Subject: Small uncrewed boat for depth surveys

Hello,

We supply depth-survey gear to contractors on rivers, reservoirs and harbours. Too many of them still hire a crewed launch for a day's work on a pond. We want a small electric uncrewed survey boat that two people can take out of an estate car and launch from the bank. We expect to sell 300 a year.

Packed, with anything tall taken off, it must fit in 1.25 x 0.65 x 0.5 m. Ready to survey it may weigh 22 kg. On top of that it must carry up to 18 kg of our customers' own instruments or spare batteries.

Lines are run at up to 2 m/s, and a charge should last five hours. A short burst of 5 m/s is needed to get clear of traffic. It has to turn on the spot, go astern, and be controlled from 2 km away.

Two instruments are fixed. The satellite receiver is 158 mm across, weighs 1.2 kg and has a 5/8-11 UNC socket. The 200 kHz sounder has a 48 mm threaded body and a 64 mm flange. The receiver must sit straight above the sounder, within 20 mm of plumb in still water, even when loaded. Some users will swap the sounder for an instrument up to 90 mm across.

Expect weed, fishing line, silt and strong sun. Crews will set the boat down on concrete slipways, and the sounder must not touch. Electrics should meet IP67. If the boat fills with water, it must stay afloat and upright with its full load. It will be rinsed after use, and worn drive parts should be changeable with hand tools.

We know you as a plastics-forming and light-metal shop. You cannot laminate, and this number doesn't justify hard tooling for anything the size of a hull.

Regards

The designer's answer:

**What has to float, and where**

My weight budget for the equipped boat is 15.6 kg. The pieces as drawn, with wire, add up to about 18.6 kg, so I float the boat on the heavier figure: 18.6 + 18 = 36.6 kg loaded. The other load cases are full thrust standing still, a hand grabbing the receiver (I assume 100 N sideways), two people lifting the loaded boat, and a hull full of water.

The sounder wants the middle of the boat, in solid water, with the receiver on the same vertical line. A catamaran gives roll stability but has no hull there, and a strut between its hulls could draw air past the sounder. A single hull houses the sounder well, but its propellers hang exposed below it. I choose a trimaran. The centre hull takes the sounder, and the two tunnels beside it shelter a thruster each. The outer hulls reach down aft as skegs, and the beam is 550 mm over the fender.

Two thrusters 280 mm apart also steer, even at standstill. A rudder would catch weed and could not do that alone. One thruster ahead and one astern turn the boat on the spot.

**Shells without laminating**

Rotomoulded polyethylene would suit the shape, but I need to bond in walls, rings and threaded blocks, and adhesives hold poorly on it. I use 2 mm ASA, vacuum formed on one tool each for hull and deck. ASA stands the sun and bonds well. Forming asks for draft and round corners, and leaves an uneven skin, so the inner walls meet the deck, and the cooling plate the keel, on thick beds of adhesive. The shells meet on a flat 15 mm flange, with an EPDM fender over it.

Screws into thin ASA would leak and tear out. Latches, side handles and thrusters therefore screw into aluminium blocks bonded behind the skin, with blind threads. A lift of the loaded boat puts 36.6 x 9.81 / 2 = 180 N on each side handle, or 45 N on each of its four M4 screws. What the rubber handles and the bond of their blocks can bear isn't shown yet; a loaded lift has to prove it.

Four sealed tanks of about 19 litres in all, walled in 1.5 mm ABS, sit in bow, stern and quarters. Foam fills the middle bay to just below the seam and the outer hulls. Filling the tanks with foam too would add 19 x 0.032 = 0.6 kg.

**One line from satellite to riverbed**

A 160 mm ABS tube makes an open well through the boat. A 4 mm aluminium crosspiece spans its top and carries everything: the pole above, and below it three stays with an acetal adapter for the sounder. Pole and sounder are thus one unit on one axis. Three screws, two cable plugs and a releasable tie free it, and it lifts out for packing. A separate deck mast would depend on how deck and hull were glued.

The sounder's face is 16 mm above the plane of keel runners and skegs, so flat concrete cannot touch it. There is 104 mm clear between the stays for another instrument, which needs its own adapter plate. A second acetal disc therefore comes in the box, with the three stay holes but only a pilot hole in the middle. Bored out to 90 mm, it keeps 56 - 2.25 - 45 = 8.75 mm beside each stay hole, and the pilot keeps the instrument under the receiver. The 100 N grab acts 273 mm above the pole's foot; on a 32 x 1.6 mm tube that is 27,300 / 1,106 = 25 MPa, against the 170 MPa or so at which 6063-T6 yields.

**Thrusters that live in silt**

A dry motor needs a shaft seal running at 6,000 rpm in silt. I leave the motor flooded instead: a coated stator, potted splices, and two water-lubricated polymer bushes on a 6 mm stainless shaft. Water cools it and there is no running seal to fail. The motor drives the propeller directly. At 1.1 N m and 6,000 rpm the shaft gives 1.1 x 628 = 690 W, within the motor's 850 W. The burst's 1.6 N m would make 1,000 W, so the drives allow it for 10 s only.

The propeller is 82 mm across in an 84 mm duct. Its 90 mm pitch gives 0.09 x 100 = 9 m/s before slip, which leaves room for a 5 m/s burst. Both blade faces are alike, so it also pushes astern. Port and starboard hands are sintered from PA12, which needs no tool for either. Ducts and motor bases are turned from aluminium, because the 1 mm tip gap depends on them. A guard of 2 mm bars covers each inlet, with gaps of about 7 to 12 mm, wider only beside the cable.

I estimate 94 N of standing thrust from each unit. It acts 66.5 mm below the tunnel roof, a moment of 6.3 N m. A bracket screwed to the transom and to a bar on the roof, some 170 mm apart, turns that into a pair of 37 N forces. On the bush's flange the thrust makes 94 / 85 = 1.1 MPa at nearly 3 m/s of rubbing speed. That is a wear point, so the bushes must be easy to change. How long they and the motor's 0.4 mm gap last in silt must be tested before release; if the bushes wear too fast, their flanges must grow. Nose and tail cones come off with screws, one set screw frees the collar, and the rotor draws out aft while cable and potting stay.

**Power, heat and wiring**

A 29.6 V, 31.5 Ah pack stands low in the fore bay, strapped into a deep cradle, where it offsets part of the thrusters' weight. Both motors at rated power draw 2 x 850 / 29.6 = 57 A, so the main fuse is 70 A and each drive has 35 A. The burst can reach 68 A before losses; that the fuses ride it out is to be tested. The two drives sit on an aluminium plate wetted through a window in the keel. Air cooling would mean openings in the hull.

The motor cables leave the pods, loop over the stern in conduit and plug in on the stern plate, so no cable pierces the hull below water. Battery leads run to port through grommets, and the whip's coaxial lead to starboard. The radio hangs under the stern plate, close to the two tall antennas. Sockets that could be confused differ in pin count or carry marked sleeves.

Two hatches give access. Their sponge gaskets are squeezed from 5 to 3.5 mm by rubber latches, with aluminium frames under the covers to spread the pull.

**Building it**

Keel fittings, well tube and cooling plate go into the open hull first. The middle bulkheads then dam the foam. Tank walls and equipment tray follow, and the fitted deck is bonded on. Everything fitted inside after that passes through the hatches or the stern opening, and can come out the same way. Thrusters slide in from astern as complete units.

**Check against the request**

The model does not yet have the changes called for below: it still lacks the strapped places for the load, the added foam in the fore bay and the thrusters' anodes, and it still has the 31.5 Ah pack, not the larger one that may be needed. The blank adapter in the box is not drawn either: it is the well adapter with a pilot hole in place of its bore and recess.

- Packed size, 1.25 x 0.65 x 0.5 m: met. The cable loops make the length about 1.11 m, not the fender's 1.05 m. Beam is 0.55 m. With pole and antennas off, the antenna mounts stand 0.41 m high.
- Mass under 22 kg: about 18.6 kg by sum; to be weighed.
- 18 kg load: missed as drawn. The boat carries it, but only with its centre close to the well and below the seam, and nothing holds it there yet. With all of it in the well I estimate 1.2 degrees of bow trim and just 20 mm from water to the bonded seam. To be tested. Before release the load needs fixed, strapped places in the well and low in both bays, so that it can neither gather in one bay nor stand high; whether pack and tray leave the room has to be worked out.
- Plumb within 20 mm: the receiver's seat is 554 mm above the sounder's face, and 554 x tan 1.2° = 12 mm forward with the load in the well. Empty, the boat sits about as much by the stern. To be tested. Missed if all 18 kg lies in one bay.
- Five hours: 29.6 x 31.5 = 932 Wh, which is 6 hours at a mean of 155 W. I expect 1.6 to 1.8 m/s from that. A steady 2 m/s takes an estimated 220 to 290 W, or 3.2 to 4.2 hours: missed. A full day at that speed needs a second pack. Question to the buyer: may the pack be changed within the five hours? If not, it must grow to at least 290 x 5 = 1,450 Wh before release, with the extra 2.5 kg or so close behind the well: in the fore bay I estimate that it would double the loaded boat's bow trim, and 554 x tan 2.4° = 23 mm is out of plumb. Room for it there has to be worked out, and it would bring the boat to 18.6 + 2.5 = 21.1 kg and cut into both the seam's 20 mm above water and the swamped boat's reserve.
- 5 m/s burst: estimated at 5.5 to 6.2 m/s for 10 s on a fresh pack; to be tested.
- Turning and going astern: provided for; to be tried afloat.
- 2 km control: to be tested.
- Fixed instruments: met. The pole ends in a 5/8-11 UNC stud, and the adapter's 48.5 mm bore and 64.5 mm recess take the sounder's 48 and 64 mm.
- 90 mm instrument: there is room, with 104 mm clear, and the blank adapter in the box is bored to suit its body. Its nut, flange or clamp must fit between the stays too.
- Slipway: met on flat ground. A stone higher than 16 mm can still reach the sounder, and the ducts clear the ground by 5.5 mm. Question to the buyer: do crews land on loose stones? If so, runners and skegs must be made deeper.
- Weed and line: to be tested. A hard pull on one point can bend a guard bar; if line does that in the trial, the bars must be thicker.
- Sun: the ASA skins stand it; how hot pack and electronics get in the closed hull is to be measured.
- IP67: hatches, plugs and stern plate are sealed for it; to be tested.
- Swamped and loaded: missed as drawn. Tanks, foam and pieces displace an estimated 39.2 litres against 36.6 kg. It floats with a thin margin, and upright only if a dense load lies low. To be tested. Before release foam must be added high on both sides of the fore bay, where there are no tanks; how much has to be worked out, and it takes room from the load.
- Drive service with hand tools: met for propeller, collar and rotor; pushing out the pressed bushes is to be tried.

There is no anode on the aluminium thrusters, so in harbours they rely on their anodising and on the promised rinse. With stainless screws in the aluminium, salt water will eat in wherever that coat is scratched. Each thruster therefore needs an anode before release; its size and place have to be worked out.

design.py (build123d, millimetres) builds the pieces and their assembly, and ends with product, the parts list, where each made piece names the folder of its shop programs. Its other words: bodies: what moves as one, the first standing still; joins: how the copies of a body hold; joints: a tree, each at 0 in the pose drawn; order: each copy with the way it comes from, and how far; show: about six seconds of the product at work; yearly: how many are made in a year; spec: the ratings, loads, sizes and flows of such a product; drives: what moves each axis; tools: tool points with their payload; balances: it walks, flies, swims or balances; harnesses: wires and cables with their ends, holds and runs, cut to length. Part 1 of 4:

FILE: design.py
"""Uncrewed survey boat: a trimaran with two ducted thrusters, and an echo sounder under a GNSS receiver.

x points to port, y aft and z up; skegs and keel runners stand on z = 0, and the axis of pole and transducer is x = y = 0.
"""

import math
from functools import cache

from build123d import *


UP = (Align.CENTER, Align.CENTER, Align.MIN)
DOWN = (Align.CENTER, Align.CENTER, Align.MAX)
SIDES, HANDS = (1, -1), ("port", "starboard")
CLEAR = {3: 3.4, 4: 4.5, 5: 5.5}  # clearance holes, ISO 273 medium
PITCH = {3: 0.5, 4: 0.7, 5: 0.8}
DRAFT = 1.5  # of moulded pieces
SINK = {3: 6.72, 4: 8.96}  # countersinks for ISO 10642

# Seam of hull and deck
WALL = 2
SEAM_Z = 198
BOW_Y, STERN_Y, HALF_BEAM = -480, 534, 257
MIDBODY = 90  # the sections are alike this far fore and aft of the well
SHEER_R = 600
FLANGE, FLANGE_R, CORNER_R = 15, 3, 40
FENDER_H, FENDER_OUT, FENDER_LIPS, FENDER_R = 24, 18, (3, 7), 8
FENDER_BUTT = 1  # its ends meet at the stern

# Lines of the trimaran hull. The empty boat floats at z = 122 amidships and 131 aft, so the tunnel roofs over the thrusters are wet.
KEEL_Z, KEEL_HALF, KEEL_FLARE = 15, 108, 12
RUN_Y, RUN_HALF, RUN_Z = (100, 340), 50, 80  # the centre hull narrows and rises toward the stern
FOREFOOT_Y = -300
ROOF_Z, TUNNEL_X, TOPSIDE_X = 121, 204, 251
SPONSON_X, SPONSON_Z = (217, 241), (84, 0)  # sides of its keel; its depth amidships and aft, where it is the thruster's skeg
STEM_Z = {"keel": SEAM_Z + 3, "roof": SEAM_Z + 14, "sponson": SEAM_Z + 8}  # the lines run out above the seam
STEM_HALF = 64
CHINE_R = (12, 22, 22, 11, 11)
RUNNER_X, RUNNER_Y, RUNNER_W, RUNNER_RAMPS = 58, (-295, -70), 10, (45, 20)  # they keep keel and transducer off the ground
TRANSOM_Y, TRANSOM_RAKE, TRANSOM_R = 526, 5, 8

# Deck
DECK_LEAN, QUARTER_R = 35, 50
LEDGE_Z, SHOULDER_Z, DECK_Z, BROW_Z, TOE_Z = (SEAM_Z + h for h in (47, 86, 106, 120, 14))
SHOULDER_Y = (-28, 70, 175, 225)
LEDGE_LINE = [(-500, TOE_Z, 0), (-450, TOE_Z, 30), (-345, LEDGE_Z, 150), *((y, z, 20) for y, z in zip(SHOULDER_Y, (LEDGE_Z, SHOULDER_Z, SHOULDER_Z, LEDGE_Z))), (560, LEDGE_Z, 0)]  # y, z, radius
CROWN_LINE = [(-500, BROW_Z, 0), (-327, BROW_Z, 16), (-309, DECK_Z, 10), (560, DECK_Z, 0)]
TRUNK_HALF = 140
TRUNK = [(0, -377), (72, -377), (110, -322), (TRUNK_HALF, -100), (TRUNK_HALF, 472), (0, 472)]  # port half of its top
TRUNK_LEAN = (43, 36, DECK_LEAN, DECK_LEAN, 18)  # bow facet, cheek, fore side, aft side, back
BOW_FACET, FORE_FACET, AFT_FACET = 0, 2, 3
TRUNK_R = (16, 30, 60, 24)
EDGE_R, ROOT_R = 10, 4
BOSS_R, BOSS_Z = 104, DECK_Z + 12

# Hatches
RIM_Z, RIM_LEAN, RIM_R = DECK_Z + 10, 10, 6
COVER_MARGIN, COVER_R, COVER_EDGE_R = 11, 26, 6
FORE_HATCH_Y, AFT_HATCH_Y, HOLLOW_R = (-305, -109), (125, 337), 190
RIM_IN, GASKET_IN, OPENING_IN = 2.5, 14, 19  # from the cover's edge; the rim locates the skirt within 1.2
GASKET_T, GASKET_FITTED, GASKET_W = 5, 3.5, {"fore": 9, "aft": 4.5}  # soft sponge, on which the latches press with 27 kPa
FRAME_IN, FRAME_W, FRAME_T = OPENING_IN + 2, 4, {"fore": 10, "aft": 8}  # a stiff frame under each cover spreads their pull along the gasket
FRAME_BED = 0.5  # elastic adhesive lets the cover grow in the sun without bowing
FRAME_LUG_RUN = (-12, 12, 12, -12, 0, 0)  # a lug under each keeper; those of the fore cover run on into its corners
SKIRT_Z, COVER_Z = DECK_Z + 4, RIM_Z + GASKET_FITTED + WALL
CROWN_IN, CROWN_H = 40, {"fore": 4, "aft": 18}

# Deck fittings
PANEL_T, PANEL_TOP, PANEL_FOOT = 2, -9, -68  # doublers on the trunk's sides, measured down the slope
PAD_T, PAD_OUTLINE = 1, [(-28, 8), (203, 8), (203, 68), (173, 96), (71, 96), (-28, 48)]
HANDLE_D, HANDLE_SPAN, HANDLE_RISE, HANDLE_R, HANDLE_TAP, HANDLE_FOOT = 8, 110, 30, 12, 9, (18, 3)
HANDLE_ON_BOW = (0, 4)
GRIP_ON_PAD, GRIP_SPAN, GRIP_CLEAR, GRIP_D, GRIP_L, GRIP_RIBS = (104, 58), 135, 40, 19, 84, 10  # the boat is carried by two rubber side handles
GRIP_BAND, GRIP_CAP, GRIP_BLOCK, GRIP_TAP = (16, 4), (32, 24, 8), (36, 18, 11), 7.2
STRIP_T, HANDLE_STRIP, LATCH_BLOCK, LATCH_TAP, LATCH_SPAN = 3, (130, 18), (24, 10, 8), 5.3, 14  # backing plates
FORE_LATCHES, AFT_LATCH = (54, 188), 331  # along their facets
LATCH_DOWN, LATCH_PIN_H, LATCH_BASE_T, STRAP_W = 48, 9, 1.5, 16
TEE_D, TEE_L, TEE_AT = 9, 44, (19, 7)  # two fingers pull the strap by this grip, inward and upward of its bar
KEEPER_IN, KEEPER_T, KEEPER_HOOK, KEEPER_BAR = 39, 2, 3, (16, 10)  # the strap's bar lies this far outward and upward of the keeper's screws
LAMP_D, LAMP_DEPTH, LAMP_AT = 16, 22, (450, -42)
DECK_GLAND = (72, 112)  # the receiver's lead enters to port, and the transducer's plugs in to starboard
DECK_SOCKET_D, DECK_SOCKET_FLANGE, DECK_SOCKET_DEPTH = 16, (20, 4), 15  # M12 A socket and angled plug, IEC 61076-2-101
DECK_PLUG_THREAD, DECK_PLUG_RING, DECK_PLUG_D, DECK_PLUG_H, DECK_PLUG_ARM, DECK_PLUG_TURN = (12, 8.5), (20, 5.5), 19, 17.5, 29, -70
GLAND_D, GLAND_AF, GLAND_H, GLAND_NUT, SIGNAL_CABLE_D = 12, 15, 21, 18, 5
SOCKET_D, SOCKET_AF, SOCKET_NUT, SOCKET_FLANGE, SOCKET_H, SOCKET_DEPTH = 25, 29, 30, 3, 12, 14  # motor socket
PLUG_RING, PLUG_R, PLUG_MOUTH_L, MOTOR_CABLE_D, CONDUIT_D = (30, 17), 24, 25, 10, 16.6
GLAND_THREAD, GLAND_HEX, GLAND_HOLE, NUT_T = 8, 5.5, GLAND_D + 0.2, 4

# Stern plate and antennas
STERN_PLATE_Y, STERN_PLATE, STERN_OPENING, STERN_PLATE_T = 404, (244, 118), (212, 86), 2.5
STERN_SCREWS = [(x, y) for x in (-105, -35, 35, 105) for y in (-51, 51)] + [(side * 114, 0) for side in SIDES]
STERN_FRAME, STERN_FRAME_T, STERN_GASKET, STERN_GASKET_W, VENT_AT = (238, 112), 5, (228, 102), 10, (-63, -4)
BONDED_SEALS, BONDED_SEAL_T = {3: (3.6, 7.5), 4: (4.5, 7)}, 1  # under the heads of screws that pass a wall
SEAL_T, SEAL_FITTED = 2, 1.7  # flat gaskets of 40 Shore A
STERN_PLATE_Z = DECK_Z + SEAL_FITTED
STERN_TOP = STERN_PLATE_Z + STERN_PLATE_T
MOUNT_AT, MOUNT_D, MOUNT_H, MOUNT_TAIL = (90, -26), 16, 92, 10
N_THREAD, N_PITCH, N_LENGTH = 15.875, 25.4 / 24, 9  # N connector, 5/8-24 UNEF
ANTENNA_D, ANTENNA_L = 20, {"control": 422, "data": 396}
MOTOR_SOCKET = (86, 24)
PANEL_PARTS = {"switch": (0, 22, 19), "charge": (-42, 22, 20), "display": (42, 22, 24)}  # x, y, thread
RADIO, RADIO_Y, RADIO_SCREW, RADIO_PORTS = (100, 34, 20), -22, 40, {"control": 36, "data": -36, "whip": -18, "serial": 8}
PANEL_DEPTH, RADIO_JACK = 26, 5
WHIP_AT, WHIP_L, WHIP_BASE_H = (-123, -42), 250, 8
SMA_THREAD, SMA_PITCH = 6.35, 25.4 / 36  # SMA, 1/4-36 UNS
HOOP = [(100, 562, 128), (102, 604, 218), (98, 572, 296), (92, 522, 338)]  # each motor cable's way over the stern

# Well, sounder and pole
WELL_D, WELL_WALL = 160, 1.5  # the foam backs the tube
WELL_HOLE, WELL_Z, WELL_FLOAT = 156, KEEL_Z + WALL, 1.5  # the tube stands on the keel's skin, and ends short of the deck's
RING_BORE, RING_D, RING_H, RING_FLANGE, RING_T, RING_LEAD_IN = WELL_D + 0.4, 166, 18, 192, 3, 1.5  # flanged rings with cement sockets (ISO 727) join it to both skins
WELL_SCREW_R, WELL_BLOCK, WELL_TAP = 89, (24, 12, 14), 8.5
CROSSPIECE_D, CROSSPIECE_T, SLOT_R, SLOT_W, SLOT_ANGLES, SLOT_ARC = 194, 4, 62, 22, (42, 138), 30
CROSSPIECE_TOP = BOSS_Z + CROSSPIECE_T
FOOT_D, FOOT_T, FOOT_CIRCLE, SPIGOT_L = 64, 8, 50, 22
POLE_D, POLE_WALL, POLE_L = 32, 1.6, 238
POLE_Z = CROSSPIECE_TOP + FOOT_T
SPIGOT_R, SPIGOT_BORE, STUD_BORE_L = POLE_D / 2 - POLE_WALL - 0.05, 24, 16
STUD_D, STUD_PITCH, STUD_L, STUD_COLLAR, STUD_RELIEF = 15.875, 25.4 / 11, 14, 4, (12.6, 4)  # survey thread, 5/8-11 UNC
RECEIVER_Z, RECEIVER_D, RECEIVER_RIM, RECEIVER_H = POLE_Z + POLE_L + STUD_COLLAR, 158, 22, 62
RECEIVER_SOCKET, POLE_TIE = (40, 40, 6), (70, POLE_Z + 117)  # a releasable tie holds its lead to the pole at this angle and height
ADAPTER_Z, ADAPTER_D, ADAPTER_T, ADAPTER_RECESS, ADAPTER_PLAY = KEEL_Z + 3, 154, 8, 3, 0.25
TRANSDUCER_D, TRANSDUCER_FLANGE, TRANSDUCER_FACE, TRANSDUCER_L = 48, 64, 5, 32
STAY_D, STAY_R, STAY_TAP = 8, 56, 10
STAY_L = BOSS_Z - ADAPTER_Z - ADAPTER_T

# Inside the hull
BOND, DECK_BOND = 0.1, 1.5  # a bead of adhesive fills the gap over the bulkheads
BULKHEAD_T = 1.5
BULKHEAD_Y = (RING_FLANGE + BULKHEAD_T) / 2  # each stands against the keel ring's flange
HAND_HOLE = ((104, SEAM_Z + 52), (96, 64))  # a hand passes to the whip's socket and the ties
CABLE_WAY = (150, SEAM_Z + 8)
SEAM_PINS, SEAM_PIN_D = [(0, BOW_Y - 9), (0, STERN_Y + 8)], 4  # pins through both flanges locate the deck while its glue cures
RUBBER_GROMMET_HOLE = 25  # hole in the panel
RUBBER_GROMMET_T = BULKHEAD_T  # panel thickness
RUBBER_GROMMET_BORE = 19  # bore, for the cable
RUBBER_GROMMET_OD = 30  # flange diameter
RUBBER_GROMMET_F = 2  # flange thickness, each side
RUBBER_GROMMET_H = RUBBER_GROMMET_T + 2 * RUBBER_GROMMET_F  # height over all
RUBBER_GROMMET_SKIN = 0  # skin that closes the bore at the outer face, 0 if open
POUR_Z, SPONSON_POUR = SEAM_Z - 8, (130, ROOF_Z - 4)  # foam fills the middle bay to this height, and the sponsons (outboard of x, up to z)
TANK_Y, TANK_X = {"bow": -291, "stern": 464}, 184  # the faces of their walls toward the bays
DECK_AT = {  # the deck over each bulkhead: half widths of seam and trunk, height of the ledge, and what the trunk's round corner takes off its top
    "bow": (219.5, 114, LEDGE_Z, 0),
    "fore": (HALF_BEAM, TRUNK_HALF, LEDGE_Z, 0),
    "aft": (HALF_BEAM, TRUNK_HALF, SHOULDER_Z, 0),
    "stern": (HALF_BEAM, TRUNK_HALF, LEDGE_Z, 5),
}
TANK_TAB = (184, 6)  # a tab (width, radius) of the bow bulkhead reaches up into the fore hatch's rim
TANK_VENT_X, TANK_VENT_Y, TANK_VENT_Z = {"bow": 100, "stern": 0}, 280, SEAM_Z + 24
TANK_FILLET, TANK_LAP = 3, 3.5  # sealant stands so thick and so wide on each edge
SIDE_FOAM = [(186, POUR_Z), (240, POUR_Z), (240, SEAM_Z + 18), (225, SEAM_Z + 38), (186, SEAM_Z + 38)]  # sawn blocks in the middle bay
SIDE_FOAM_Y = (-92, 92)
POST_H, POST_D, POST_FOOT, POST_TAP = 14, 10, (20, 2), 9
BATTERY, BATTERY_Y, BATTERY_R, BATTERY_EDGE_R, BATTERY_HANDLE = (124, 140, 148), -207, 10, 4, (100, 36, 10, 18)  # its handle: clear length and height, bar, width
BEARER = (20, 190, 6)  # over the runners, from the fore bulkhead
CRADLE_WALL, CRADLE_PLAY, CRADLE_DRAFT, CRADLE_DRAIN, CRADLE_H, CRADLE_LIP = 1.5, 0.5, 3, 10, 80, (10, 5)  # it reaches above the pack's centre of mass; the lip (height, flare) guides the pack in
BATTERY_Z = KEEL_Z + WALL + BEARER[2] + CRADLE_WALL
BELT_W, BELT_T, BRIDGE_X, BRIDGE, BRIDGE_GAP = 25, 1.5, 150, (20, 70, 7), 3
BATTERY_SOCKET, BATTERY_HOUSING = (-44, -26, 29), (27, 38, 57)  # its mouth, from the middle of the pack's top
FUSE_X, FUSE_HOLDER, FUSE_EAR, FUSE_EAR_T, FUSE_WIRE_H = 45, (66, 24, 24), 39, 3, 14
TRAY_Y, TRAY, TRAY_T, TRAY_Z, TRAY_POSTS = 231, (220, 170), 2, ROOF_Z + WALL + POST_H, (282, 146)
TRAY_TOP, TRAY_TAB, TRAY_TIES = TRAY_Z + TRAY_T, (69, 50, 126), (82, 56)  # a tab (x, width, reach) on which the drive leads are tied
TRAY_WINDOWS = ((63, 60), (-41, 112))  # x, width
TIE_MOUNT = (19, 4.5)
BOARD_T, BOARD_R, STANDOFF_H = 1.6, 3, 10
POWER_X, POWER_BOARD, POWER_HOLES = 63, (84, 150), [(x, y) for x in (-37, 37) for y in (-70, 0, 70)]
HOOD, HOOD_R, HOOD_WALL, HOOD_H, HOOD_HOLES = (92, 162, 6), 8, 1.5, 70, [(x, y) for x, y in POWER_HOLES if y]  # it sheds drips from the hatch
BOX_X, BOX, BOX_WALL, BOX_R, BOX_GLAND, BOX_BOARD_Z, LID_T = -48, (106, 126, 47), 2, 6, (21, 32), 8, 2
BOX_GASKET_T, BOX_GASKET_W, LID_STOP = 3, 4.5, 2
BOX_FLANGE, BOX_FLANGE_T, PILLAR_H, INSERT_HOLE = (114, 134), 3, 45, (4, 6)
BOX_EARS, LID_EAR_X = (36, 75), 48  # ears from this x and out to this y leave room for a spanner over the glands
BOX_PILLARS, BOX_SCREWS = ([(sx * x, sy * 69.5) for sx in SIDES for sy in SIDES] for x in (52, 42))
CONTROL_X, CONTROL_BOARD, CONTROL_HOLES = 19, (58, 96), [(x, y) for x in (-25, 25) for y in (-44, 44)]
SOUNDER_X, SOUNDER_BOARD, SOUNDER_HOLES = -30, (36, 96), [(x, y) for x in (-14, 14) for y in (-44, 44)]
BOX_BOSSES = [(CONTROL_X + x, y) for x, y in CONTROL_HOLES] + [(SOUNDER_X + x, y) for x, y in SOUNDER_HOLES]
DRIVE_FUSES = [(x, 28.5) for x in (32, 7.5)]  # MAXI blade fuse holders
POWER_SOCKETS = {"plus": (18, -65), "minus": (-12, -65), "port drive": (20, 68), "starboard drive": (-3, 68), "link": (-27, 58), "port signal": (-4, 56), "starboard signal": (-13, 56), "panel": (-33, 40), "lights": (-33, 28), "charge": (-19, 44)}
CONTROL_SOCKETS = {"link": (6, 36), "radio": (-19, 36), "receiver": (3, -36), "sounder": (-16, 0)}
SOUNDER_SOCKETS = {"control": (8, 0), "transducer": (3, -37)}
CAN, CAN_WALL, CAN_AT = (26.2, 26.2, 5.1), 0.2, (0, 21)  # screens the echo receiver
# The last pin of link, radio, receiver and transducer takes the cable's screen
LINK_NETS, RADIO_NETS, RECEIVER_NETS = "+5V +12V GND VSENSE ISENSE ARM PWM1 PWM2 PRE GND", "+12V GND RADIO_TX RADIO_RX SBUS GND", "GND GNSS_TX GNSS_RX PPS GND"
# Sockets of one board that could be mixed up differ in their pin count. Grounds part the sounder's signals, and an empty pin lies beside the deck switch's live one.
SOUNDER_NETS, PIEZO_NETS, PANEL_NETS, LIGHT_NETS = "+12V GND PING_A GND PING_B GND ECHO", "PIEZO GND GND", "VAUX - VSW VSW GND", "LAMP GND LAMP GND"
COOLER, COOLER_FLANGE, COOLER_FLANGE_T, COOLER_R, COOLER_TAP = (44, 80), (68, 104), 8, 8, 5.3
COOLER_BED = 1.7  # elastic adhesive; it takes up the formed skin, and is 1.2 to 2.3 thick on one of 2.5 to 1.4
COOLER_BOSS = WALL + COOLER_BED  # the clamp ring stops on the boss, so that the screws cannot squeeze the bed out
COOLER_T, CLAMP_T, CLAMP_OPENING, KEEL_WINDOW = COOLER_BOSS + COOLER_FLANGE_T, 2, (38, 74), (45, 81)
COOLER_SCREWS = [(side * x, y) for side in SIDES for x, y in ((26, -44), (28, -15), (28, 15), (26, 44))] + [(0, -46), (0, 46)]
DRIVE, DRIVE_X, DRIVE_EAR, DRIVE_EAR_T, DRIVE_TAP, DRIVE_Z = (30, 62, 20), 16, 36, 3, 6, RUN_Z + COOLER_T
DRIVE_SOCKET = (20, 8)  # its place along the case, and its height
SPONGE, SPONGE_Y = (70, 44, 20), 123  # in the deepest part of the aft bay

# Thrusters. Their own z runs aft from the duct's mouth, and their y points up.
DUCT_PAD, PYLON_H, BRACKET_T = 47.5, 15, 4
THRUSTER_X, THRUSTER_Y, THRUSTER_Z = 140, 420, ROOF_Z - BRACKET_T - PYLON_H - DUCT_PAD
DUCT_R, DUCT_TAIL_R, THROAT_R, SEAT_R, DUCT_L, ARM_L = 49, 44.5, 42, 42.5, 78, 12
MOUTH_R, NOSE_R = 3, 1  # the bell mouth, inside and outside; a third number in a profile is the radius of the arc that ends there
DUCT_OUTSIDE = [(DUCT_R - NOSE_R, 0), (DUCT_R, NOSE_R, -NOSE_R), (DUCT_R, 32), (DUCT_TAIL_R, 44), (DUCT_TAIL_R, DUCT_L - 2), (DUCT_TAIL_R - 1.2, DUCT_L)]
EXIT_CHAMFER = 0.4  # breaks the outlet's inner edge, and leads the tail cone's vanes in
DUCT_INSIDE = [(SEAT_R + MOUTH_R, 0), (SEAT_R, MOUTH_R, MOUTH_R), (SEAT_R, ARM_L), (THROAT_R, ARM_L), (THROAT_R, DUCT_L - EXIT_CHAMFER), (THROAT_R + EXIT_CHAMFER, DUCT_L)]
PAD_SCREWS, PYLON = [(x, z) for x in (-7, 7) for z in (16, 28)], [(11.5, 2, 11), (11.5, 35, 15), (0, 54, 2)]  # half of the pylon's outline: x, z, radius
ARM_ANGLES, VANE_ANGLES, VANE_SCREW_Z, HEAD_SUNK = (45, 135, 225, 315), (30, 150, 270), 71, 0.15
GUARD_T, GUARD_FINGERS, FINGER_W, GUARD_EYE, GUARD_RINGS = 2, 20, 2, 7.4, ((SEAT_R + MOUTH_R, DUCT_R), (25, 27.5))
GUARD_SCREW_R, GUARD_SCREW_ANGLES, GUARD_TAP = 46, [angle - 360 / GUARD_FINGERS for angle in ARM_ANGLES], 7.5
POD_R, ARM_W, ARM_ROOT_R, ARM_TIP_R, ARM_TAP, ARM_BEVEL = 24, 7, 4.5, SEAT_R - 0.03, 7, 2
BASE_FACE, LIP_R, TUBE_R, TUBE_END = -22, 21.5, 7.98, 51
RECESS_R, RECESS_L, LUG_R, PILOT_R, PILOT_L = 21.5, 28, 3.5, 22.6, 2  # the splices are potted in this recess; the nose cone slips over its rim
SHAFT_R, BUSH_R, BUSH_L, BUSH_FLANGE_R, BUSH_FLANGE_T, WASHER_T = 3, 4, 10, 6, 1, 1  # flanged bush 6 x 8 x 10, ISO 3547, in an H7 bore
JOURNAL_R, BELL_FACE = SHAFT_R - 0.02, TUBE_END + BUSH_FLANGE_T + WASHER_T
STATOR_R, STATOR_Z, STATOR_L, STATOR_SLOTS, COIL_END = 18, 19, 30, 12, 3
BASE_FORE = [(PILOT_R - 0.3, BASE_FACE), (PILOT_R, BASE_FACE + 0.3), (PILOT_R, BASE_FACE + PILOT_L), (POD_R, BASE_FACE + PILOT_L), (POD_R, 0), (ARM_TIP_R, 0), (ARM_TIP_R, ARM_L)]
BASE_AFT = [(LIP_R, ARM_L), (LIP_R, ARM_L + 2), (9.5, ARM_L + 2), (9.5, STATOR_Z), (TUBE_R, STATOR_Z), (TUBE_R, TUBE_END - 0.4), (TUBE_R - 0.4, TUBE_END)]
BASE_FORE_BORE = [(BUSH_R + 0.3, BASE_FACE), (BUSH_R, BASE_FACE + 0.3)]
BASE_AFT_BORE = [(BUSH_R, TUBE_END - 0.3), (BUSH_R + 0.3, TUBE_END)]
NOSE_SCREW_R, NOSE_SEAT, NOSE_TAP, NOSE_L, NOSE_STRAIGHT, NOSE_SKIRT = 18.5, 8, 7.5, 38, 6, PILOT_L - 0.2
LEAD_HOLE, LEAD_HOLE_AT, CABLE_HOLE, CABLE_EXIT, JACKET_IN, POTTING_LEVEL = 8, (0, -14.5), MOTOR_CABLE_D + 0.2, (90, -12), 9, 2  # the cable leaves at this angle and z; the resin ends so far below the rim
CONE_WALL, NOSE_POCKET, NOSE_FLOOD, TAIL_DRAIN = 2.5, 7, 2.5, 4
ROTOR_R, ROTOR_BORE_R, MAGNET_R, ROTOR_Z, MAGNETS = 22, 20.5, 18.4, (15, 57), 14
BELL_Z, BELL_LEAD_IN = 60, 0.5
BELL_OUTSIDE = [(BUSH_FLANGE_R, BELL_FACE), (BUSH_FLANGE_R, BELL_FACE + 1), (ROTOR_BORE_R - 0.5, BELL_FACE + 1), (ROTOR_BORE_R - 0.02, BELL_FACE + 1.5), (ROTOR_BORE_R - 0.02, ROTOR_Z[1]), (ROTOR_R, ROTOR_Z[1]), (ROTOR_R, BELL_Z)]
HUB_SCREW_R, FLUSH_HOLE = 13, 6
SHAFT_END, SHAFT_FLAT, SHAFT_FLAT_L, SHAFT_HEAD = BASE_FACE - 11, 2.5, 5, (4.5, 1.5)
SHAFT_OUTSIDE = [(2.5, SHAFT_END), (JOURNAL_R, SHAFT_END + 0.5), (JOURNAL_R, BELL_FACE), (SHAFT_R + 0.015, BELL_FACE + 1), (SHAFT_R + 0.015, BELL_Z), (SHAFT_HEAD[0], BELL_Z), (SHAFT_HEAD[0], BELL_Z + SHAFT_HEAD[1])]
END_PLAY, SET_SCREW_Z = 0.2, BASE_FACE - 6
COLLAR_OUTSIDE = [(7, BASE_FACE - 10), (7, BASE_FACE - 2), (BUSH_FLANGE_R, BASE_FACE - BUSH_FLANGE_T - END_PLAY)]
PROP_R, PROP_PITCH, BLADES, BLADE_Z, HUB_Z = 41, 90, 3, 39, (ARM_L + 0.8, BELL_Z + 3)  # the blade tips run aft of the bracket screws
BLADE_EDGE = 1
BLADE_ROWS = [(15, 28, 4.4), (25, 36, 3.8), (34, 39, 3), (43, 30, 2.2)]  # radius, chord, thickness
TAIL_Z, TAIL_L, VANE_L, VANE_W, VANE_BOSS, VANE_TAP = HUB_Z[1] + 1, 32, 12, 3.5, 6.5, 11
BRACKET_R, BRACKET_W, BRACKET_NOSE, BRACKET_TOP, BRACKET_Y = 5, 40, -76, ROOF_Z + 44, DUCT_PAD + PYLON_H
BRACKET_EAR, CLIP_X, CLIP_Z = (80, 14), 38, 82
CLIP_W, CLIP_T, CLIP_SCREW_X = 10, 1.2, 13  # nylon P-clip
TRANSOM_SCREW_Z, TRANSOM_SCREWS, TRANSOM_BLOCK, TRANSOM_TAP = ROOF_Z + 27, (24, 18), (42, 35, 13), 9.3
ROOF_SCREW_Z, ROOF_BAR = -68, (80, 18, 13)  # the bar spans the flat of the tunnel roof
ROOF_SCREWS = [(side * TRANSOM_SCREWS[0] / 2, ROOF_SCREW_Z) for side in SIDES]


# Bodies of the formed shells


def mirrored(half):
    """A closed outline from its port half."""
    return [p for p in half if p[0]] + [(-x, y) for x, y in reversed(half) if x]


def rounded(points, radii):
    """A polygon with a radius of its own at each corner."""
    with BuildSketch() as outline:
        Polygon(*points, align=None)
        for point, radius in zip(points, radii):
            if radius:
                fillet(outline.vertices().sort_by_distance((*point, 0))[0], radius)
    return outline.face()


def sheer_plan(grow, corner=0):
    """The boat's outline at the seam, grown all round."""
    half, radius, bow, stern = HALF_BEAM + grow, SHEER_R + grow, BOW_Y - grow, STERN_Y + grow
    nose = HALF_BEAM - SHEER_R + math.sqrt(radius**2 - (bow + MIDBODY) ** 2)
    with BuildSketch() as plan:
        with BuildLine():
            Line((-nose, bow), (nose, bow))
            RadiusArc((nose, bow), (half, -MIDBODY), -radius)
            Polyline((half, -MIDBODY), (half, stern), (-half, stern), (-half, -MIDBODY))
            RadiusArc((-half, -MIDBODY), (-nose, bow), -radius)
        make_face()
        if corner:
            fillet([v for v in plan.vertices() if abs(v.Y + MIDBODY) > 1], corner)
    return plan.face()


def slope(degrees):
    return math.tan(math.radians(degrees))


def level_edges(shape, z):
    return [e for e in shape.edges() if all(abs((e @ t).Z - z) < 1e-3 for t in (0, 0.5, 1))]


def hull_lines(y):
    """Corners (x, z) of the port half of the hull's section: keel, tunnel, sponson, side."""
    run = min(max((y - RUN_Y[0]) / (RUN_Y[1] - RUN_Y[0]), 0), 1)
    run = run * run * (3 - 2 * run)
    entry = max(-y - MIDBODY, 0)
    rise = (max(FOREFOOT_Y - y, 0) / (FOREFOOT_Y - BOW_Y)) ** 2
    narrow = 1 - (SHEER_R - math.sqrt(SHEER_R**2 - entry**2)) / HALF_BEAM
    fine = (KEEL_HALF - STEM_HALF) * (entry / (BOW_Y + MIDBODY)) ** 2
    half = KEEL_HALF + (RUN_HALF - KEEL_HALF) * run
    keel = KEEL_Z + (RUN_Z - KEEL_Z) * run + (STEM_Z["keel"] - KEEL_Z) * rise
    roof = ROOF_Z + (STEM_Z["roof"] - ROOF_Z) * rise**1.5
    sponson = SPONSON_Z[0] + (SPONSON_Z[1] - SPONSON_Z[0]) * run + (STEM_Z["sponson"] - SPONSON_Z[0]) * rise
    top = SEAM_Z + 40
    side = SPONSON_X[1] + (TOPSIDE_X - SPONSON_X[1]) * (top - sponson) / (SEAM_Z - SPONSON_Z[1]) / narrow
    corners = [(0, keel), (half - fine, keel), (half + KEEL_FLARE, roof), (TUNNEL_X, roof), (SPONSON_X[0], sponson), (SPONSON_X[1], sponson), (side, top)]
    return [Vector(x * narrow, z) for x, z in corners]


def hull_section(y, inset):
    """The hull's section at y, with its skin moved inward by inset, square to the surface."""
    corners = hull_lines(y)
    drift = [a - b for a, b in zip(hull_lines(y + 0.01), hull_lines(y - 0.01))]
    normals = [(b - a).normalized().rotate(Axis.Z, 90) for a, b in zip(corners, corners[1:])] + [Vector(0, 1)]
    points, radii = [], []
    for corner, move, a, b, radius in zip(corners[1:], drift[1:], normals, normals[1:], (*CHINE_R, 0)):
        da, db = (inset * math.hypot(1, n.dot(move) / 0.02) for n in (a, b))
        turn = a.cross(b).Z
        points.append((corner.X + (da * b.Y - db * a.Y) / turn, corner.Y + (db * a.X - da * b.X) / turn))
        radii.append(radius and radius * corners[-2].X / SPONSON_X[1] - math.copysign(inset, turn))
    return rounded(mirrored(points), radii + radii[::-1])


TRANSOM = Plane((0, TRANSOM_Y, SEAM_Z), x_dir=(-1, 0, 0), z_dir=(0, 1, -slope(TRANSOM_RAKE)))


@cache
def hull_body(inset, flange=FLANGE, plate=WALL):
    """All that lies within the hull's outer skin (inset 0) or inner skin (inset WALL), under a flat flange."""
    under = SEAM_Z - WALL + inset
    with BuildPart() as body:
        for start, end, steps in ((BOW_Y, FOREFOOT_Y, 8), (FOREFOOT_Y, -MIDBODY, 3), (*RUN_Y, 8)):
            stations = [start + (end - start) * k / steps for k in range(steps + 1)]
            loft([Plane.XZ.offset(-y) * hull_section(y, inset) for y in stations])
        for start, end in ((-MIDBODY, RUN_Y[0]), (RUN_Y[1], STERN_Y + 10)):
            extrude(Plane.XZ.offset(-start) * hull_section(start, inset), end - start, dir=(0, 1, 0))
        split(bisect_by=TRANSOM.offset(-inset), keep=Keep.BOTTOM)
        fillet(body.faces().sort_by(Axis.Y)[-1].edges().sort_by(Axis.Z)[:-1], TRANSOM_R - inset)
        split(bisect_by=Plane.XY.offset(under), keep=Keep.BOTTOM)
        extrude(Pos(0, 0, under) * sheer_plan(flange, CORNER_R + flange), plate)
        underside = max((f for f in body.faces().filter_by(Plane.XY) if abs(f.center().Z - under) < 1e-3), key=lambda f: f.area)
        fillet(underside.inner_wires()[0].edges(), FLANGE_R + inset)
    return body.part


def under_line(line, inset):
    """All that lies under a side view of (y, z, radius), lowered by inset."""
    points = [(y, z) for y, z, _ in line] + [(line[-1][0], 0), (line[0][0], 0)]
    with BuildPart() as block:
        with BuildSketch(Plane.YZ):
            add(rounded(points[::-1], [0, 0] + [r for _, _, r in line[::-1]]))
            if inset:
                offset(amount=-inset)
        extrude(amount=2 * HALF_BEAM, both=True)
    return block.part


def facet(k, side=1):
    """Plane of the trunk's k-th facet: origin at the fore end of its top edge, y up the slope, z outward."""
    a, b = (Vector(side * x, y, DECK_Z) for x, y in TRUNK[k : k + 2])
    along = (b - a).normalized() * side
    return Plane(a, x_dir=along, z_dir=along.cross(Vector(0, 0, 1)) + Vector(0, 0, slope(TRUNK_LEAN[k])))


def top_rim(shape):
    """The edges between a body's top, which is level across the boat, and its leaning sides."""
    tops = [f for f in shape.faces() if abs(f.normal_at().X) < 1e-4 and f.normal_at().Z > 0.7]
    edges = [e for f in tops for e in f.edges()]
    return [e for e in edges if sum(e.is_same(other) for other in edges) == 1]


def side_deck(inset):
    """The low deck all round, with a raised shoulder amidships."""
    with BuildPart() as body:
        loft([Pos(0, 0, z) * sheer_plan((SEAM_Z + WALL - z) * slope(DECK_LEAN) - inset * math.hypot(1, slope(DECK_LEAN))) for z in (SEAM_Z - 30, DECK_Z)], ruled=True)
        fillet([e for e in body.edges() if abs((e % 0.5).Z) > 0.3 and abs(e.center().Y + MIDBODY) > 1], QUARTER_R - inset)
        add(under_line(LEDGE_LINE, inset), mode=Mode.INTERSECT)
        fillet(top_rim(body.part), EDGE_R - inset)
    return body.part


def trunk(inset):
    """The faceted trunk that carries the hatches, with a brow at the bow."""
    with BuildPart() as body:
        with Locations((0, 0, SEAM_Z + 8)):
            Box(4 * HALF_BEAM, 4 * STERN_Y, BROW_Z - SEAM_Z, align=UP)
        for k in range(len(TRUNK_LEAN)):
            for side in SIDES if TRUNK[k][0] and TRUNK[k + 1][0] else (1,):
                split(bisect_by=facet(k, side).offset(-inset), keep=Keep.BOTTOM)
        for (x, y), radius in zip(TRUNK[1:], TRUNK_R):
            creases = body.edges().filter_by(lambda e: abs((e % 0.5).Z) > 0.3)
            fillet([creases.sort_by_distance((side * x, y, DECK_Z))[0] for side in SIDES], radius - inset)
        add(under_line(CROWN_LINE, inset), mode=Mode.INTERSECT)
        fillet(top_rim(body.part), EDGE_R - inset)
    return body.part


def hatch_outline(which, inset):
    """Outline of the fore or aft cover, shrunk by inset. The fore one curves round the well's boss."""
    with BuildSketch() as plan:
        if which == "fore":
            (x0, y0), (x1, y1) = TRUNK[2:4]
            taper = (x1 - x0) / (y1 - y0)
            ends = (FORE_HATCH_Y[0] + inset, 0)
            Polygon(*mirrored([(x0 + taper * (y - y0) - (COVER_MARGIN + inset) * math.hypot(1, taper), y) for y in ends]), align=None)
            with Locations((0, FORE_HATCH_Y[1] + HOLLOW_R)):
                Circle(HOLLOW_R + inset, mode=Mode.SUBTRACT)
        else:
            with Locations((0, sum(AFT_HATCH_Y) / 2)):
                Rectangle(2 * (TRUNK_HALF - COVER_MARGIN - inset), AFT_HATCH_Y[1] - AFT_HATCH_Y[0] - 2 * inset)
    return plan.face()


def hatch_plan(which, inset):
    """That outline with round corners."""
    with BuildSketch() as plan:
        add(hatch_outline(which, inset))
        fillet(plan.vertices(), COVER_R - inset if inset < COVER_R else CROWN_IN + COVER_R - inset)
    return plan.face()


def hatch_plinth(which, inset, base_z, z0, z1, lean, radius):
    """A drafted block on a hatch's outline, which is shrunk by inset at base_z."""
    with BuildPart() as block:
        loft([Pos(0, 0, z) * hatch_plan(which, inset + (z - base_z) * slope(lean)) for z in (z0, z1)], ruled=True)
        fillet(level_edges(block.part, z1), radius)
    return block.part


def well_boss(inset):
    with BuildPart() as boss:
        foot = BOSS_R - inset * math.hypot(1, slope(RIM_LEAN))
        with Locations((0, 0, DECK_Z - 5)):
            Cone(foot + 5 * slope(RIM_LEAN), foot - (BOSS_Z - inset - DECK_Z) * slope(RIM_LEAN), BOSS_Z - inset - DECK_Z + 5, align=UP)
        fillet(level_edges(boss.part, BOSS_Z - inset), RIM_R - inset)
    return boss.part


@cache
def deck_body(inset, flange=FLANGE, plate=WALL):
    """All that lies within the deck's outer skin (inset 0) or inner skin (inset WALL), on a flat flange."""
    over = SEAM_Z + WALL - inset
    rims = [hatch_plinth(which, RIM_IN + inset, DECK_Z, DECK_Z - 5, RIM_Z - inset, RIM_LEAN, RIM_R - inset) for which in ("fore", "aft")]
    raised = [trunk(inset), well_boss(inset), *rims]
    with BuildPart() as body:
        add(side_deck(inset))
        split(bisect_by=Plane.XY.offset(over), keep=Keep.TOP)
        extrude(Pos(0, 0, over) * sheer_plan(flange, CORNER_R + flange), -plate)
        fillet(body.faces().filter_by(Plane.XY).sort_by(Axis.Z)[1].inner_wires()[0].edges(), FLANGE_R + inset)
        for block, radius in zip(raised, (ROOT_R, 2, 2, 2)):
            add(block)
            fillet(body.edges(Select.NEW), radius + inset)
    return body.part


def cover_body(which, inset, skirt_z=SKIRT_Z):
    """All that lies within a cover's outer or inner skin: a skirt over the rim, and a crown that stiffens it."""
    top = COVER_Z - inset
    crown = hatch_plinth(which, CROWN_IN + inset * math.hypot(1, slope(45)), COVER_Z, top - 1, top + CROWN_H[which], 45, COVER_EDGE_R - inset)
    with BuildPart() as body:
        add(hatch_plinth(which, inset, SKIRT_Z, skirt_z, top, RIM_LEAN, COVER_EDGE_R - inset))
        add(crown)
        fillet(body.edges(Select.NEW), 3 + inset)
    return body.part


# Frames in which pieces are placed


def on_side(side):
    """The flat side of the deck amidships: x along the boat, y up the slope from the flange."""
    return Plane((side * HALF_BEAM, 0, SEAM_Z + WALL), x_dir=(0, side, 0), z_dir=(side, 0, slope(DECK_LEAN))).location


def turned_over(side, thickness):
    """A flat piece of the port side serves the starboard side with its other face out."""
    return Location() if side > 0 else Pos(0, 0, thickness) * Rot(0, 180, 0)


def radial(angle, radius, z):
    """A frame on a cylinder, with z outward."""
    return Rot(0, 0, angle) * Pos(radius, 0, z) * Rot(0, 90, 0)


def polar(radius, angles):
    return [(radius * math.cos(math.radians(a)), radius * math.sin(math.radians(a))) for a in angles]


def corners(size):
    return [(sx * size[0] / 2, sy * size[1] / 2) for sx in SIDES for sy in SIDES]


def latch_frame(k, along, side):
    """On the trunk's top edge: x along it, y inboard, z up."""
    return facet(k, side).location * Pos(side * along, 0, 0) * Rot(DECK_LEAN - 90, 0, 0)


FLIP = Rot(180, 0, 0)
THREE = (90, 210, 330)
LATCHES = [latch_frame(FORE_FACET, along, side) for along in FORE_LATCHES for side in SIDES] + [latch_frame(AFT_FACET, AFT_LATCH, side) for side in SIDES]
COVER_LATCHES = {"fore": range(4), "aft": range(4, 6)}
BASE_IN_LATCH = Rot(90 - DECK_LEAN, 0, 0) * Pos(0, -LATCH_DOWN, PANEL_T) * Rot(0, 0, 90)
KEEPER_IN_LATCH = Pos(0, KEEPER_IN, COVER_Z - DECK_Z)
LATCH_BASES = [at * BASE_IN_LATCH for at in LATCHES]
KEEPERS = [at * KEEPER_IN_LATCH for at in LATCHES]
LATCH_HOLES = [Pos(side * LATCH_SPAN / 2, 0) for side in SIDES]
HANDLE = facet(BOW_FACET).location * Pos(*HANDLE_ON_BOW)
GRIPS = [on_side(side) * Pos(side * GRIP_ON_PAD[0], GRIP_ON_PAD[1]) for side in SIDES]
CAP_IN_GRIP = [Rot(0, 0, turn) * Pos(GRIP_SPAN / 2, 0) for turn in (0, 180)]
GRIP_CAPS = [grip * cap for grip in GRIPS for cap in CAP_IN_GRIP]
HANDLE_HOLES = [Pos(side * HANDLE_SPAN / 2, 0) for side in SIDES]
LAMPS = [facet(AFT_FACET, side).location * Pos(side * LAMP_AT[0], LAMP_AT[1], PANEL_T) for side in SIDES]
WELL_SCREWS = [Rot(0, 0, angle - 90) * Pos(0, WELL_SCREW_R, BOSS_Z) for angle in THREE]
DECK_GLAND_AT, DECK_SOCKET_AT = (Pos(side * DECK_GLAND[0], DECK_GLAND[1], DECK_Z) for side in SIDES)
DECK_PLUG_AT = DECK_SOCKET_AT * Pos(0, 0, DECK_SOCKET_FLANGE[1]) * Rot(0, 0, DECK_PLUG_TURN)
WHIP = Pos(*WHIP_AT, DECK_Z)
STERN = Pos(0, STERN_PLATE_Y, STERN_TOP)
MOUNTS = [STERN * Pos(side * MOUNT_AT[0], MOUNT_AT[1]) for side in SIDES]
MOTOR_SOCKETS = [STERN * Pos(side * MOTOR_SOCKET[0], MOTOR_SOCKET[1]) for side in SIDES]
PANEL_AT = {name: STERN * Pos(x, y) for name, (x, y, _) in PANEL_PARTS.items()}
VENT = STERN * Pos(*VENT_AT)
RADIO_SCREWS = [STERN * Pos(side * RADIO_SCREW, RADIO_Y) for side in SIDES]
RADIO_AT = STERN * Pos(0, RADIO_Y, -STERN_PLATE_T)
BOX_AT = Pos(BOX_X, TRAY_Y, TRAY_TOP + PILLAR_H + BOX_FLANGE_T - BOX[2])
BOX_GLANDS = [Pos(side * BOX_GLAND[0], end * (BOX[1] / 2 - (BOX[2] - BOX_GLAND[1]) * slope(DRAFT)), BOX_GLAND[1]) * Rot(-(90 + DRAFT) * end, 0, 0) for end in (-1, 1) for side in SIDES]
POWER_AT = Pos(POWER_X, TRAY_Y, TRAY_TOP + STANDOFF_H)
CONTROL_AT, SOUNDER_AT = (BOX_AT * Pos(x, 0, BOX_BOARD_Z) for x in (CONTROL_X, SOUNDER_X))
DRIVES = [Pos(side * DRIVE_X, STERN_PLATE_Y, DRIVE_Z) for side in SIDES]
BATTERY_AT = Pos(0, BATTERY_Y, BATTERY_Z)
BULKHEADS = [Pos(0, end * BULKHEAD_Y + BULKHEAD_T / 2, 0) * Rot(90, 0, 0) for end in (-1, 1)]
TANK_FACES = {  # y points up, and z into the bay
    **{name: Plane((0, y, 0), x_dir=(-end, 0, 0), z_dir=(0, end, 0)) for (name, y), end in zip(TANK_Y.items(), SIDES)},
    **{hand: Plane((side * TANK_X, 0, 0), x_dir=(0, -side, 0), z_dir=(-side, 0, 0)) for hand, side in zip(HANDS, SIDES)},
}
QUARTER_WALLS = [Plane.YZ.offset(x).location for x in (TANK_X, -TANK_X - BULKHEAD_T)]
TANK_VENTS = [face.location * Pos(x, TANK_VENT_Z) for face, x in zip(TANK_FACES.values(), (*TANK_VENT_X.values(), -TANK_VENT_Y, TANK_VENT_Y))]
GROMMETS = [at * Pos(side * CABLE_WAY[0], CABLE_WAY[1], BULKHEAD_T / 2) for side in SIDES for at in BULKHEADS]
FUSE_AT = BULKHEADS[0] * Pos(FUSE_X, CABLE_WAY[1], BULKHEAD_T)
FUSE_SCREWS = [(side * FUSE_EAR, 0) for side in SIDES]
COOLER_AT = Pos(0, STERN_PLATE_Y, RUN_Z)
HOOD_AT = POWER_AT * Pos(0, 0, BOARD_T + HOOD_H)
SPONGE_Z = [hull_lines(SPONGE_Y - end * SPONGE[1] / 2)[0].Y + WALL for end in SIDES]
SPONGE_AT = Plane((0, SPONGE_Y, sum(SPONGE_Z) / 2), x_dir=(1, 0, 0), z_dir=(0, SPONGE_Z[0] - SPONGE_Z[1], SPONGE[1])).location
TIE_MOUNTS = {  # what each sticks on, and where
    "battery fore": ("Bulkhead-1", FUSE_AT * Pos(0, -26) * Rot(0, 0, 90)),
    "battery middle": ("Poured foam-1", Pos(CABLE_WAY[0], 0, POUR_Z)),
    "coax middle": ("Poured foam-1", Pos(-CABLE_WAY[0], 25, POUR_Z)),
    **{f"{hand} drive": ("Equipment tray-1", Pos(x, TRAY_Y + TRAY_TAB[2] - 11, TRAY_TOP)) for hand, x in zip(HANDS, TRAY_TIES)},
    "coax fore": ("Equipment tray-1", Pos(-122, TRAY_Y - TRAY_POSTS[1] / 2, TRAY_TOP)),
    "coax aft": ("Equipment tray-1", Pos(-122, TRAY_Y + TRAY_POSTS[1] / 2, TRAY_TOP)),
    "panel loom": ("Roof bar-1", Pos(122, THRUSTER_Y + ROOF_SCREW_Z, ROOF_Z + WALL + ROOF_BAR[2])),
    "port light": ("Deck-1", facet(AFT_FACET).location * Pos(LAMP_AT[0] - 55, LAMP_AT[1], -WALL) * Rot(180, 0, 90)),
    "starboard light": ("Equipment tray-1", Pos(BOX_X, TRAY_Y + (TRAY[1] - TIE_MOUNT[0]) / 2, TRAY_TOP) * Rot(0, 0, 90)),
}
THRUSTERS = [Plane((side * THRUSTER_X, THRUSTER_Y, THRUSTER_Z), x_dir=(-1, 0, 0), z_dir=(0, 1, 0)).location for side in SIDES]
PODS = [at * Rot(0, 0, -45 * side) for at, side in zip(THRUSTERS, SIDES)]  # the cable leaves upward and inboard
TRANSOM_PADS = [TRANSOM.location * Pos(-side * THRUSTER_X, TRANSOM_SCREW_Z - SEAM_Z) for side in SIDES]
NOSES = [at * Pos(0, 0, BASE_FACE + NOSE_SKIRT) for at in PODS]
ROOF_HOLES = [Pos(x, BRACKET_Y + BRACKET_T, z) * Rot(90, 0, 0) for x, z in ROOF_SCREWS]
CLIPS_ON_EAR = [Plane((side * CLIP_X, BRACKET_Y, CLIP_Z), x_dir=(-side, 0, 0), z_dir=(0, -1, 0)).location for side in SIDES]
CLIP_HOLES = [at * Pos(CLIP_SCREW_X, 0) for at in CLIPS_ON_EAR]
CLIPS = [thruster * at for thruster, at in zip(THRUSTERS, CLIPS_ON_EAR)]
HULL_HOLES = [
    *((pad * Pos(*p), CLEAR[5]) for pad in TRANSOM_PADS for p in corners(TRANSOM_SCREWS)),
    *((at * hole, CLEAR[5]) for at in THRUSTERS for hole in ROOF_HOLES),
    *((COOLER_AT * Pos(*p) * FLIP, CLEAR[3]) for p in COOLER_SCREWS),
    *((Pos(*p, SEAM_Z - WALL) * FLIP, SEAM_PIN_D) for p in SEAM_PINS),
]
DECK_HOLES = [
    *((base * hole * Pos(0, 0, -PANEL_T), CLEAR[3]) for base in LATCH_BASES for hole in LATCH_HOLES),
    *((HANDLE * hole, CLEAR[4]) for hole in HANDLE_HOLES),
    *((cap * hole, CLEAR[4]) for cap in GRIP_CAPS for hole in LATCH_HOLES),
    *((Pos(*p, SEAM_Z + WALL), SEAM_PIN_D) for p in SEAM_PINS),
    *((lamp * Pos(0, 0, -PANEL_T), LAMP_D + 0.2) for lamp in LAMPS),
    (DECK_GLAND_AT, GLAND_HOLE),
    (DECK_SOCKET_AT, DECK_SOCKET_D + 0.2),
    *((Pos(x, STERN_PLATE_Y + y, DECK_Z), CLEAR[4]) for x, y in STERN_SCREWS),
    *((at, CLEAR[5]) for at in WELL_SCREWS),
    (WHIP, 6.5),
]
COVER_HOLES = {which: [(KEEPERS[k] * hole, CLEAR[3]) for k in latches for hole in LATCH_HOLES] for which, latches in COVER_LATCHES.items()}

def revolved(profile):
    """A solid of revolution about z from (radius, z) corners. An arc leads to a corner that has a third number, its radius."""
    with BuildPart() as body:
        with BuildSketch(Plane.XZ):
            with BuildLine():
                for start, end in zip(profile, [*profile[1:], profile[0]]):
                    if len(end) == 3:
                        RadiusArc(start[:2], end[:2], end[2])
                    else:
                        Line(start[:2], end)
            make_face()
        revolve(axis=Axis.Z)
    return body.part


def backward(profile):
    """A profile with arcs, from its other end."""
    return [(*point[:2], *(-r for r in after[2:])) for point, after in zip(profile, [*profile[1:], ()])][::-1]


def on_axis(outside):
    """Closes an outer profile along the axis."""
    return [(0, outside[0][1]), *outside, (0, outside[-1][1])]


def wall_holes(holes):
    """Holes through a formed wall, each square to it."""
    with BuildPart() as drills:
        for place, d in holes:
            with Locations(place):
                Cylinder(d / 2, 4 * WALL)
    return drills.part


# Shells


def make_hull():
    with BuildPart() as hull:
        add(hull_body(0))
        add(hull_body(WALL, 2 * FLANGE, 10), mode=Mode.SUBTRACT)
        with BuildSketch(Plane.XY.offset(-WALL)):
            Circle(WELL_HOLE / 2)
            with Locations((0, STERN_PLATE_Y)):
                RectangleRounded(*KEEL_WINDOW, COOLER_R + 0.5)
        extrude(amount=RUN_Z + 3 * WALL, mode=Mode.SUBTRACT)
        add(wall_holes(HULL_HOLES), mode=Mode.SUBTRACT)
    return hull.part


def make_keel_runner():
    """Drawn on its side: x runs aft, and y up."""
    (fore, aft), ramps = RUNNER_Y, RUNNER_RAMPS
    with BuildPart() as runner:
        extrude(rounded([(fore, KEEL_Z), (fore, KEEL_Z - 2), (fore + ramps[0], 0), (aft - ramps[1], 0), (aft, KEEL_Z - 2), (aft, KEEL_Z)], [0, 0, 40, 20, 0, 0]), RUNNER_W)
    return runner.part


def deck_openings():
    """Each opening's outline, with the height of the face that it is cut in."""
    with BuildSketch() as well:
        Circle(WELL_HOLE / 2)
    with BuildSketch() as stern:
        with Locations((0, STERN_PLATE_Y)):
            RectangleRounded(*STERN_OPENING, 8)
    return {"fore hatch": (hatch_plan("fore", OPENING_IN), RIM_Z), "well": (well.face(), BOSS_Z), "aft hatch": (hatch_plan("aft", OPENING_IN), RIM_Z), "stern opening": (stern.face(), DECK_Z)}


def make_deck():
    with BuildPart() as deck:
        add(deck_body(0))
        add(deck_body(WALL, 2 * FLANGE, 10), mode=Mode.SUBTRACT)
        extrude([Pos(0, 0, z) * outline for outline, z in deck_openings().values()], 2 * WALL, both=True, mode=Mode.SUBTRACT)
        add(wall_holes(DECK_HOLES), mode=Mode.SUBTRACT)
    return deck.part


def cover(which):
    with BuildPart() as lid:
        add(cover_body(which, 0))
        add(cover_body(which, WALL, SKIRT_Z - 5), mode=Mode.SUBTRACT)
        add(wall_holes(COVER_HOLES[which]), mode=Mode.SUBTRACT)
    return lid.part


def make_fore_cover():
    return cover("fore")


def make_aft_cover():
    return cover("aft")


def frame_plan(which):
    lugs = [up(-COVER_Z) * KEEPERS[k] * Pos(x, 0) for k in COVER_LATCHES[which] for x in {0, FRAME_LUG_RUN[k]}]
    with BuildSketch() as plan:
        add(hatch_plan(which, FRAME_IN))
        with BuildSketch(mode=Mode.SUBTRACT) as opening:
            add(hatch_outline(which, FRAME_IN + FRAME_W))
            with Locations(lugs):
                Rectangle(*LATCH_BLOCK[:2], mode=Mode.SUBTRACT)
            fillet(opening.vertices(), 3)
    return plan.face()


def frame_bedding(which):
    with BuildPart() as bed:
        extrude(frame_plan(which), FRAME_BED)
        with Locations(frame_holes(which)):
            Hole(CLEAR[3] / 2)
    return bed.part


def cover_frame(which):
    """It is bonded under the cover, just inside the hatch. The keepers are screwed into blind threads in its lugs."""
    with BuildPart() as frame:
        extrude(frame_plan(which), FRAME_T[which])
        with Locations(frame_holes(which)):
            Hole(1.5, LATCH_TAP)
    return frame.part


def frame_holes(which):
    return [up(FRAME_T[which] - COVER_Z) * at for at, _ in COVER_HOLES[which]]


def make_fore_cover_frame():
    return cover_frame("fore")


def make_aft_cover_frame():
    return cover_frame("aft")


def hatch_gasket(which):
    with BuildPart() as gasket:
        with BuildSketch():
            add(hatch_plan(which, GASKET_IN - GASKET_W[which] / 2))
            add(hatch_plan(which, GASKET_IN + GASKET_W[which] / 2), mode=Mode.SUBTRACT)
        extrude(amount=GASKET_T)
    return gasket.part


def make_fore_gasket():
    return hatch_gasket("fore")


def make_aft_gasket():
    return hatch_gasket("aft")


def make_fender():
    with BuildPart() as fender:
        extrude(Pos(0, 0, -FENDER_H / 2) * sheer_plan(FENDER_OUT, CORNER_R + FENDER_OUT), FENDER_H)
        fillet(level_edges(fender.part, FENDER_H / 2) + level_edges(fender.part, -FENDER_H / 2), FENDER_R)
        for lip, way in zip(FENDER_LIPS, (1, -1)):
            extrude(sheer_plan(lip, CORNER_R + lip), way * FENDER_H, mode=Mode.SUBTRACT)
        extrude(Pos(0, 0, -WALL) * sheer_plan(FLANGE + 0.3, CORNER_R + FLANGE + 0.3), 2 * WALL, mode=Mode.SUBTRACT)  # the slot for both flanges
        with Locations((0, STERN_Y)):
            Box(FENDER_BUTT, 4 * FENDER_OUT, FENDER_H, mode=Mode.SUBTRACT)
    return fender.part


# Deck fittings


def latch_holes_at(along):
    return [(along, -LATCH_DOWN + side * LATCH_SPAN / 2) for side in SIDES]


def make_fore_doubler():
    """Spreads the pull of two latches over the thin side of the trunk."""
    length = math.dist(*TRUNK[FORE_FACET : FORE_FACET + 2])
    with BuildPart() as panel:
        with BuildSketch():
            add(rounded([(7, PANEL_TOP), (1, PANEL_FOOT), (length - 1, PANEL_FOOT), (length - 2, PANEL_TOP)], [3] * 4))
            with Locations([p for along in FORE_LATCHES for p in latch_holes_at(along)]):
                Circle(CLEAR[3] / 2, mode=Mode.SUBTRACT)
        extrude(amount=PANEL_T)
    return panel.part


def make_aft_doubler():
    """Carries a latch and a navigation light, and is cut away over the shoulder."""
    length = math.dist(*TRUNK[AFT_FACET : AFT_FACET + 2])
    neck = (SHOULDER_Z + 3 - DECK_Z) / math.cos(math.radians(DECK_LEAN))
    notch = [(y + spare - TRUNK[AFT_FACET][1], s) for y, spare, s in zip(SHOULDER_Y, (-2, -2, 2, 2), (PANEL_FOOT, neck, neck, PANEL_FOOT))]
    with BuildPart() as panel:
        with BuildSketch():
            add(rounded([(2, PANEL_TOP), (1, PANEL_FOOT), *notch, (length - 4, PANEL_FOOT), (length - 19, PANEL_TOP)], [3, 3, 15, 15, 15, 15, 3, 3]))
            with Locations(latch_holes_at(AFT_LATCH)):
                Circle(CLEAR[3] / 2, mode=Mode.SUBTRACT)
            with Locations(LAMP_AT):
                Circle(LAMP_D / 2 + 0.2, mode=Mode.SUBTRACT)
        extrude(amount=PANEL_T)
    return panel.part


def make_side_pad():
    with BuildPart() as pad:
        with BuildSketch():
            add(rounded(PAD_OUTLINE, [4, 4, 10, 14, 14, 6]))
            with Locations([Pos(*GRIP_ON_PAD) * cap * Pos(-2, 0) for cap in CAP_IN_GRIP]):
                RectangleRounded(GRIP_CAP[0] + 5, GRIP_CAP[1] + 1, 8.5, mode=Mode.SUBTRACT)
        extrude(amount=PAD_T)
    return pad.part


def make_handle():
    half = HANDLE_SPAN / 2
    with BuildPart() as handle:
        with BuildLine(Plane.XZ):
            FilletPolyline((-half, 0), (-half, HANDLE_RISE), (half, HANDLE_RISE), (half, 0), radius=HANDLE_R)
        with BuildSketch():
            with Locations((-half, 0)):
                Circle(HANDLE_D / 2)
        sweep()
        with Locations(HANDLE_HOLES):
            Cylinder(2, HANDLE_TAP, align=UP, mode=Mode.SUBTRACT)
    return handle.part


def make_handle_foot():
    """Spreads the handle's thin end over the deck."""
    d, thickness = HANDLE_FOOT
    return tube(d, (d - CLEAR[4]) / 2, thickness)


def make_handle_backing():
    with BuildPart() as plate:
        with BuildSketch():
            RectangleRounded(*HANDLE_STRIP, 3)
            with Locations(HANDLE_HOLES):
                Circle(CLEAR[4] / 2, mode=Mode.SUBTRACT)
        extrude(amount=STRIP_T)
    return plate.part


def blind_block(size, holes, d, depth):
    """It is bonded behind a shell. Its threads are blind, so that the screws let no water in."""
    with BuildPart() as block:
        Box(*size, align=DOWN)
        with Locations(holes):
            Hole(d / 2, depth)
    return block.part


def make_latch_backing():
    return blind_block(LATCH_BLOCK, LATCH_HOLES, 3, LATCH_TAP)


def make_side_handle():
    """A rubber band on a steel core, with a ribbed grip. It swings up as the boat is lifted."""
    (width, thickness), rise = GRIP_BAND, PAD_T + GRIP_CLEAR + GRIP_D / 2
    end, foot = GRIP_SPAN / 2 + 12, (GRIP_SPAN - GRIP_CAP[0]) / 2 - 3
    with BuildPart() as handle:
        with BuildLine(Plane.XZ) as core:
            FilletPolyline(mirrored([(end, thickness / 2), (foot, thickness / 2), (foot, rise)]), radius=5)
        with BuildSketch(Plane.YZ.offset(end)):
            with Locations((0, thickness / 2)):
                Rectangle(width, thickness)
        sweep(path=core.line)
        with BuildPart() as grip:
            with Locations((0, 0, rise)):
                Cylinder(GRIP_D / 2 - 0.8, GRIP_L, rotation=(0, 90, 0))
                with GridLocations(GRIP_L / GRIP_RIBS, 0, GRIP_RIBS, 1):
                    Cylinder(GRIP_D / 2, 5, rotation=(0, 90, 0))
            fillet(grip.edges().filter_by(GeomType.CIRCLE).group_by(SortBy.RADIUS)[-1], 0.6)
        with Locations([cap * hole for cap in CAP_IN_GRIP for hole in LATCH_HOLES]):
            Hole(CLEAR[4] / 2)
    return handle.part
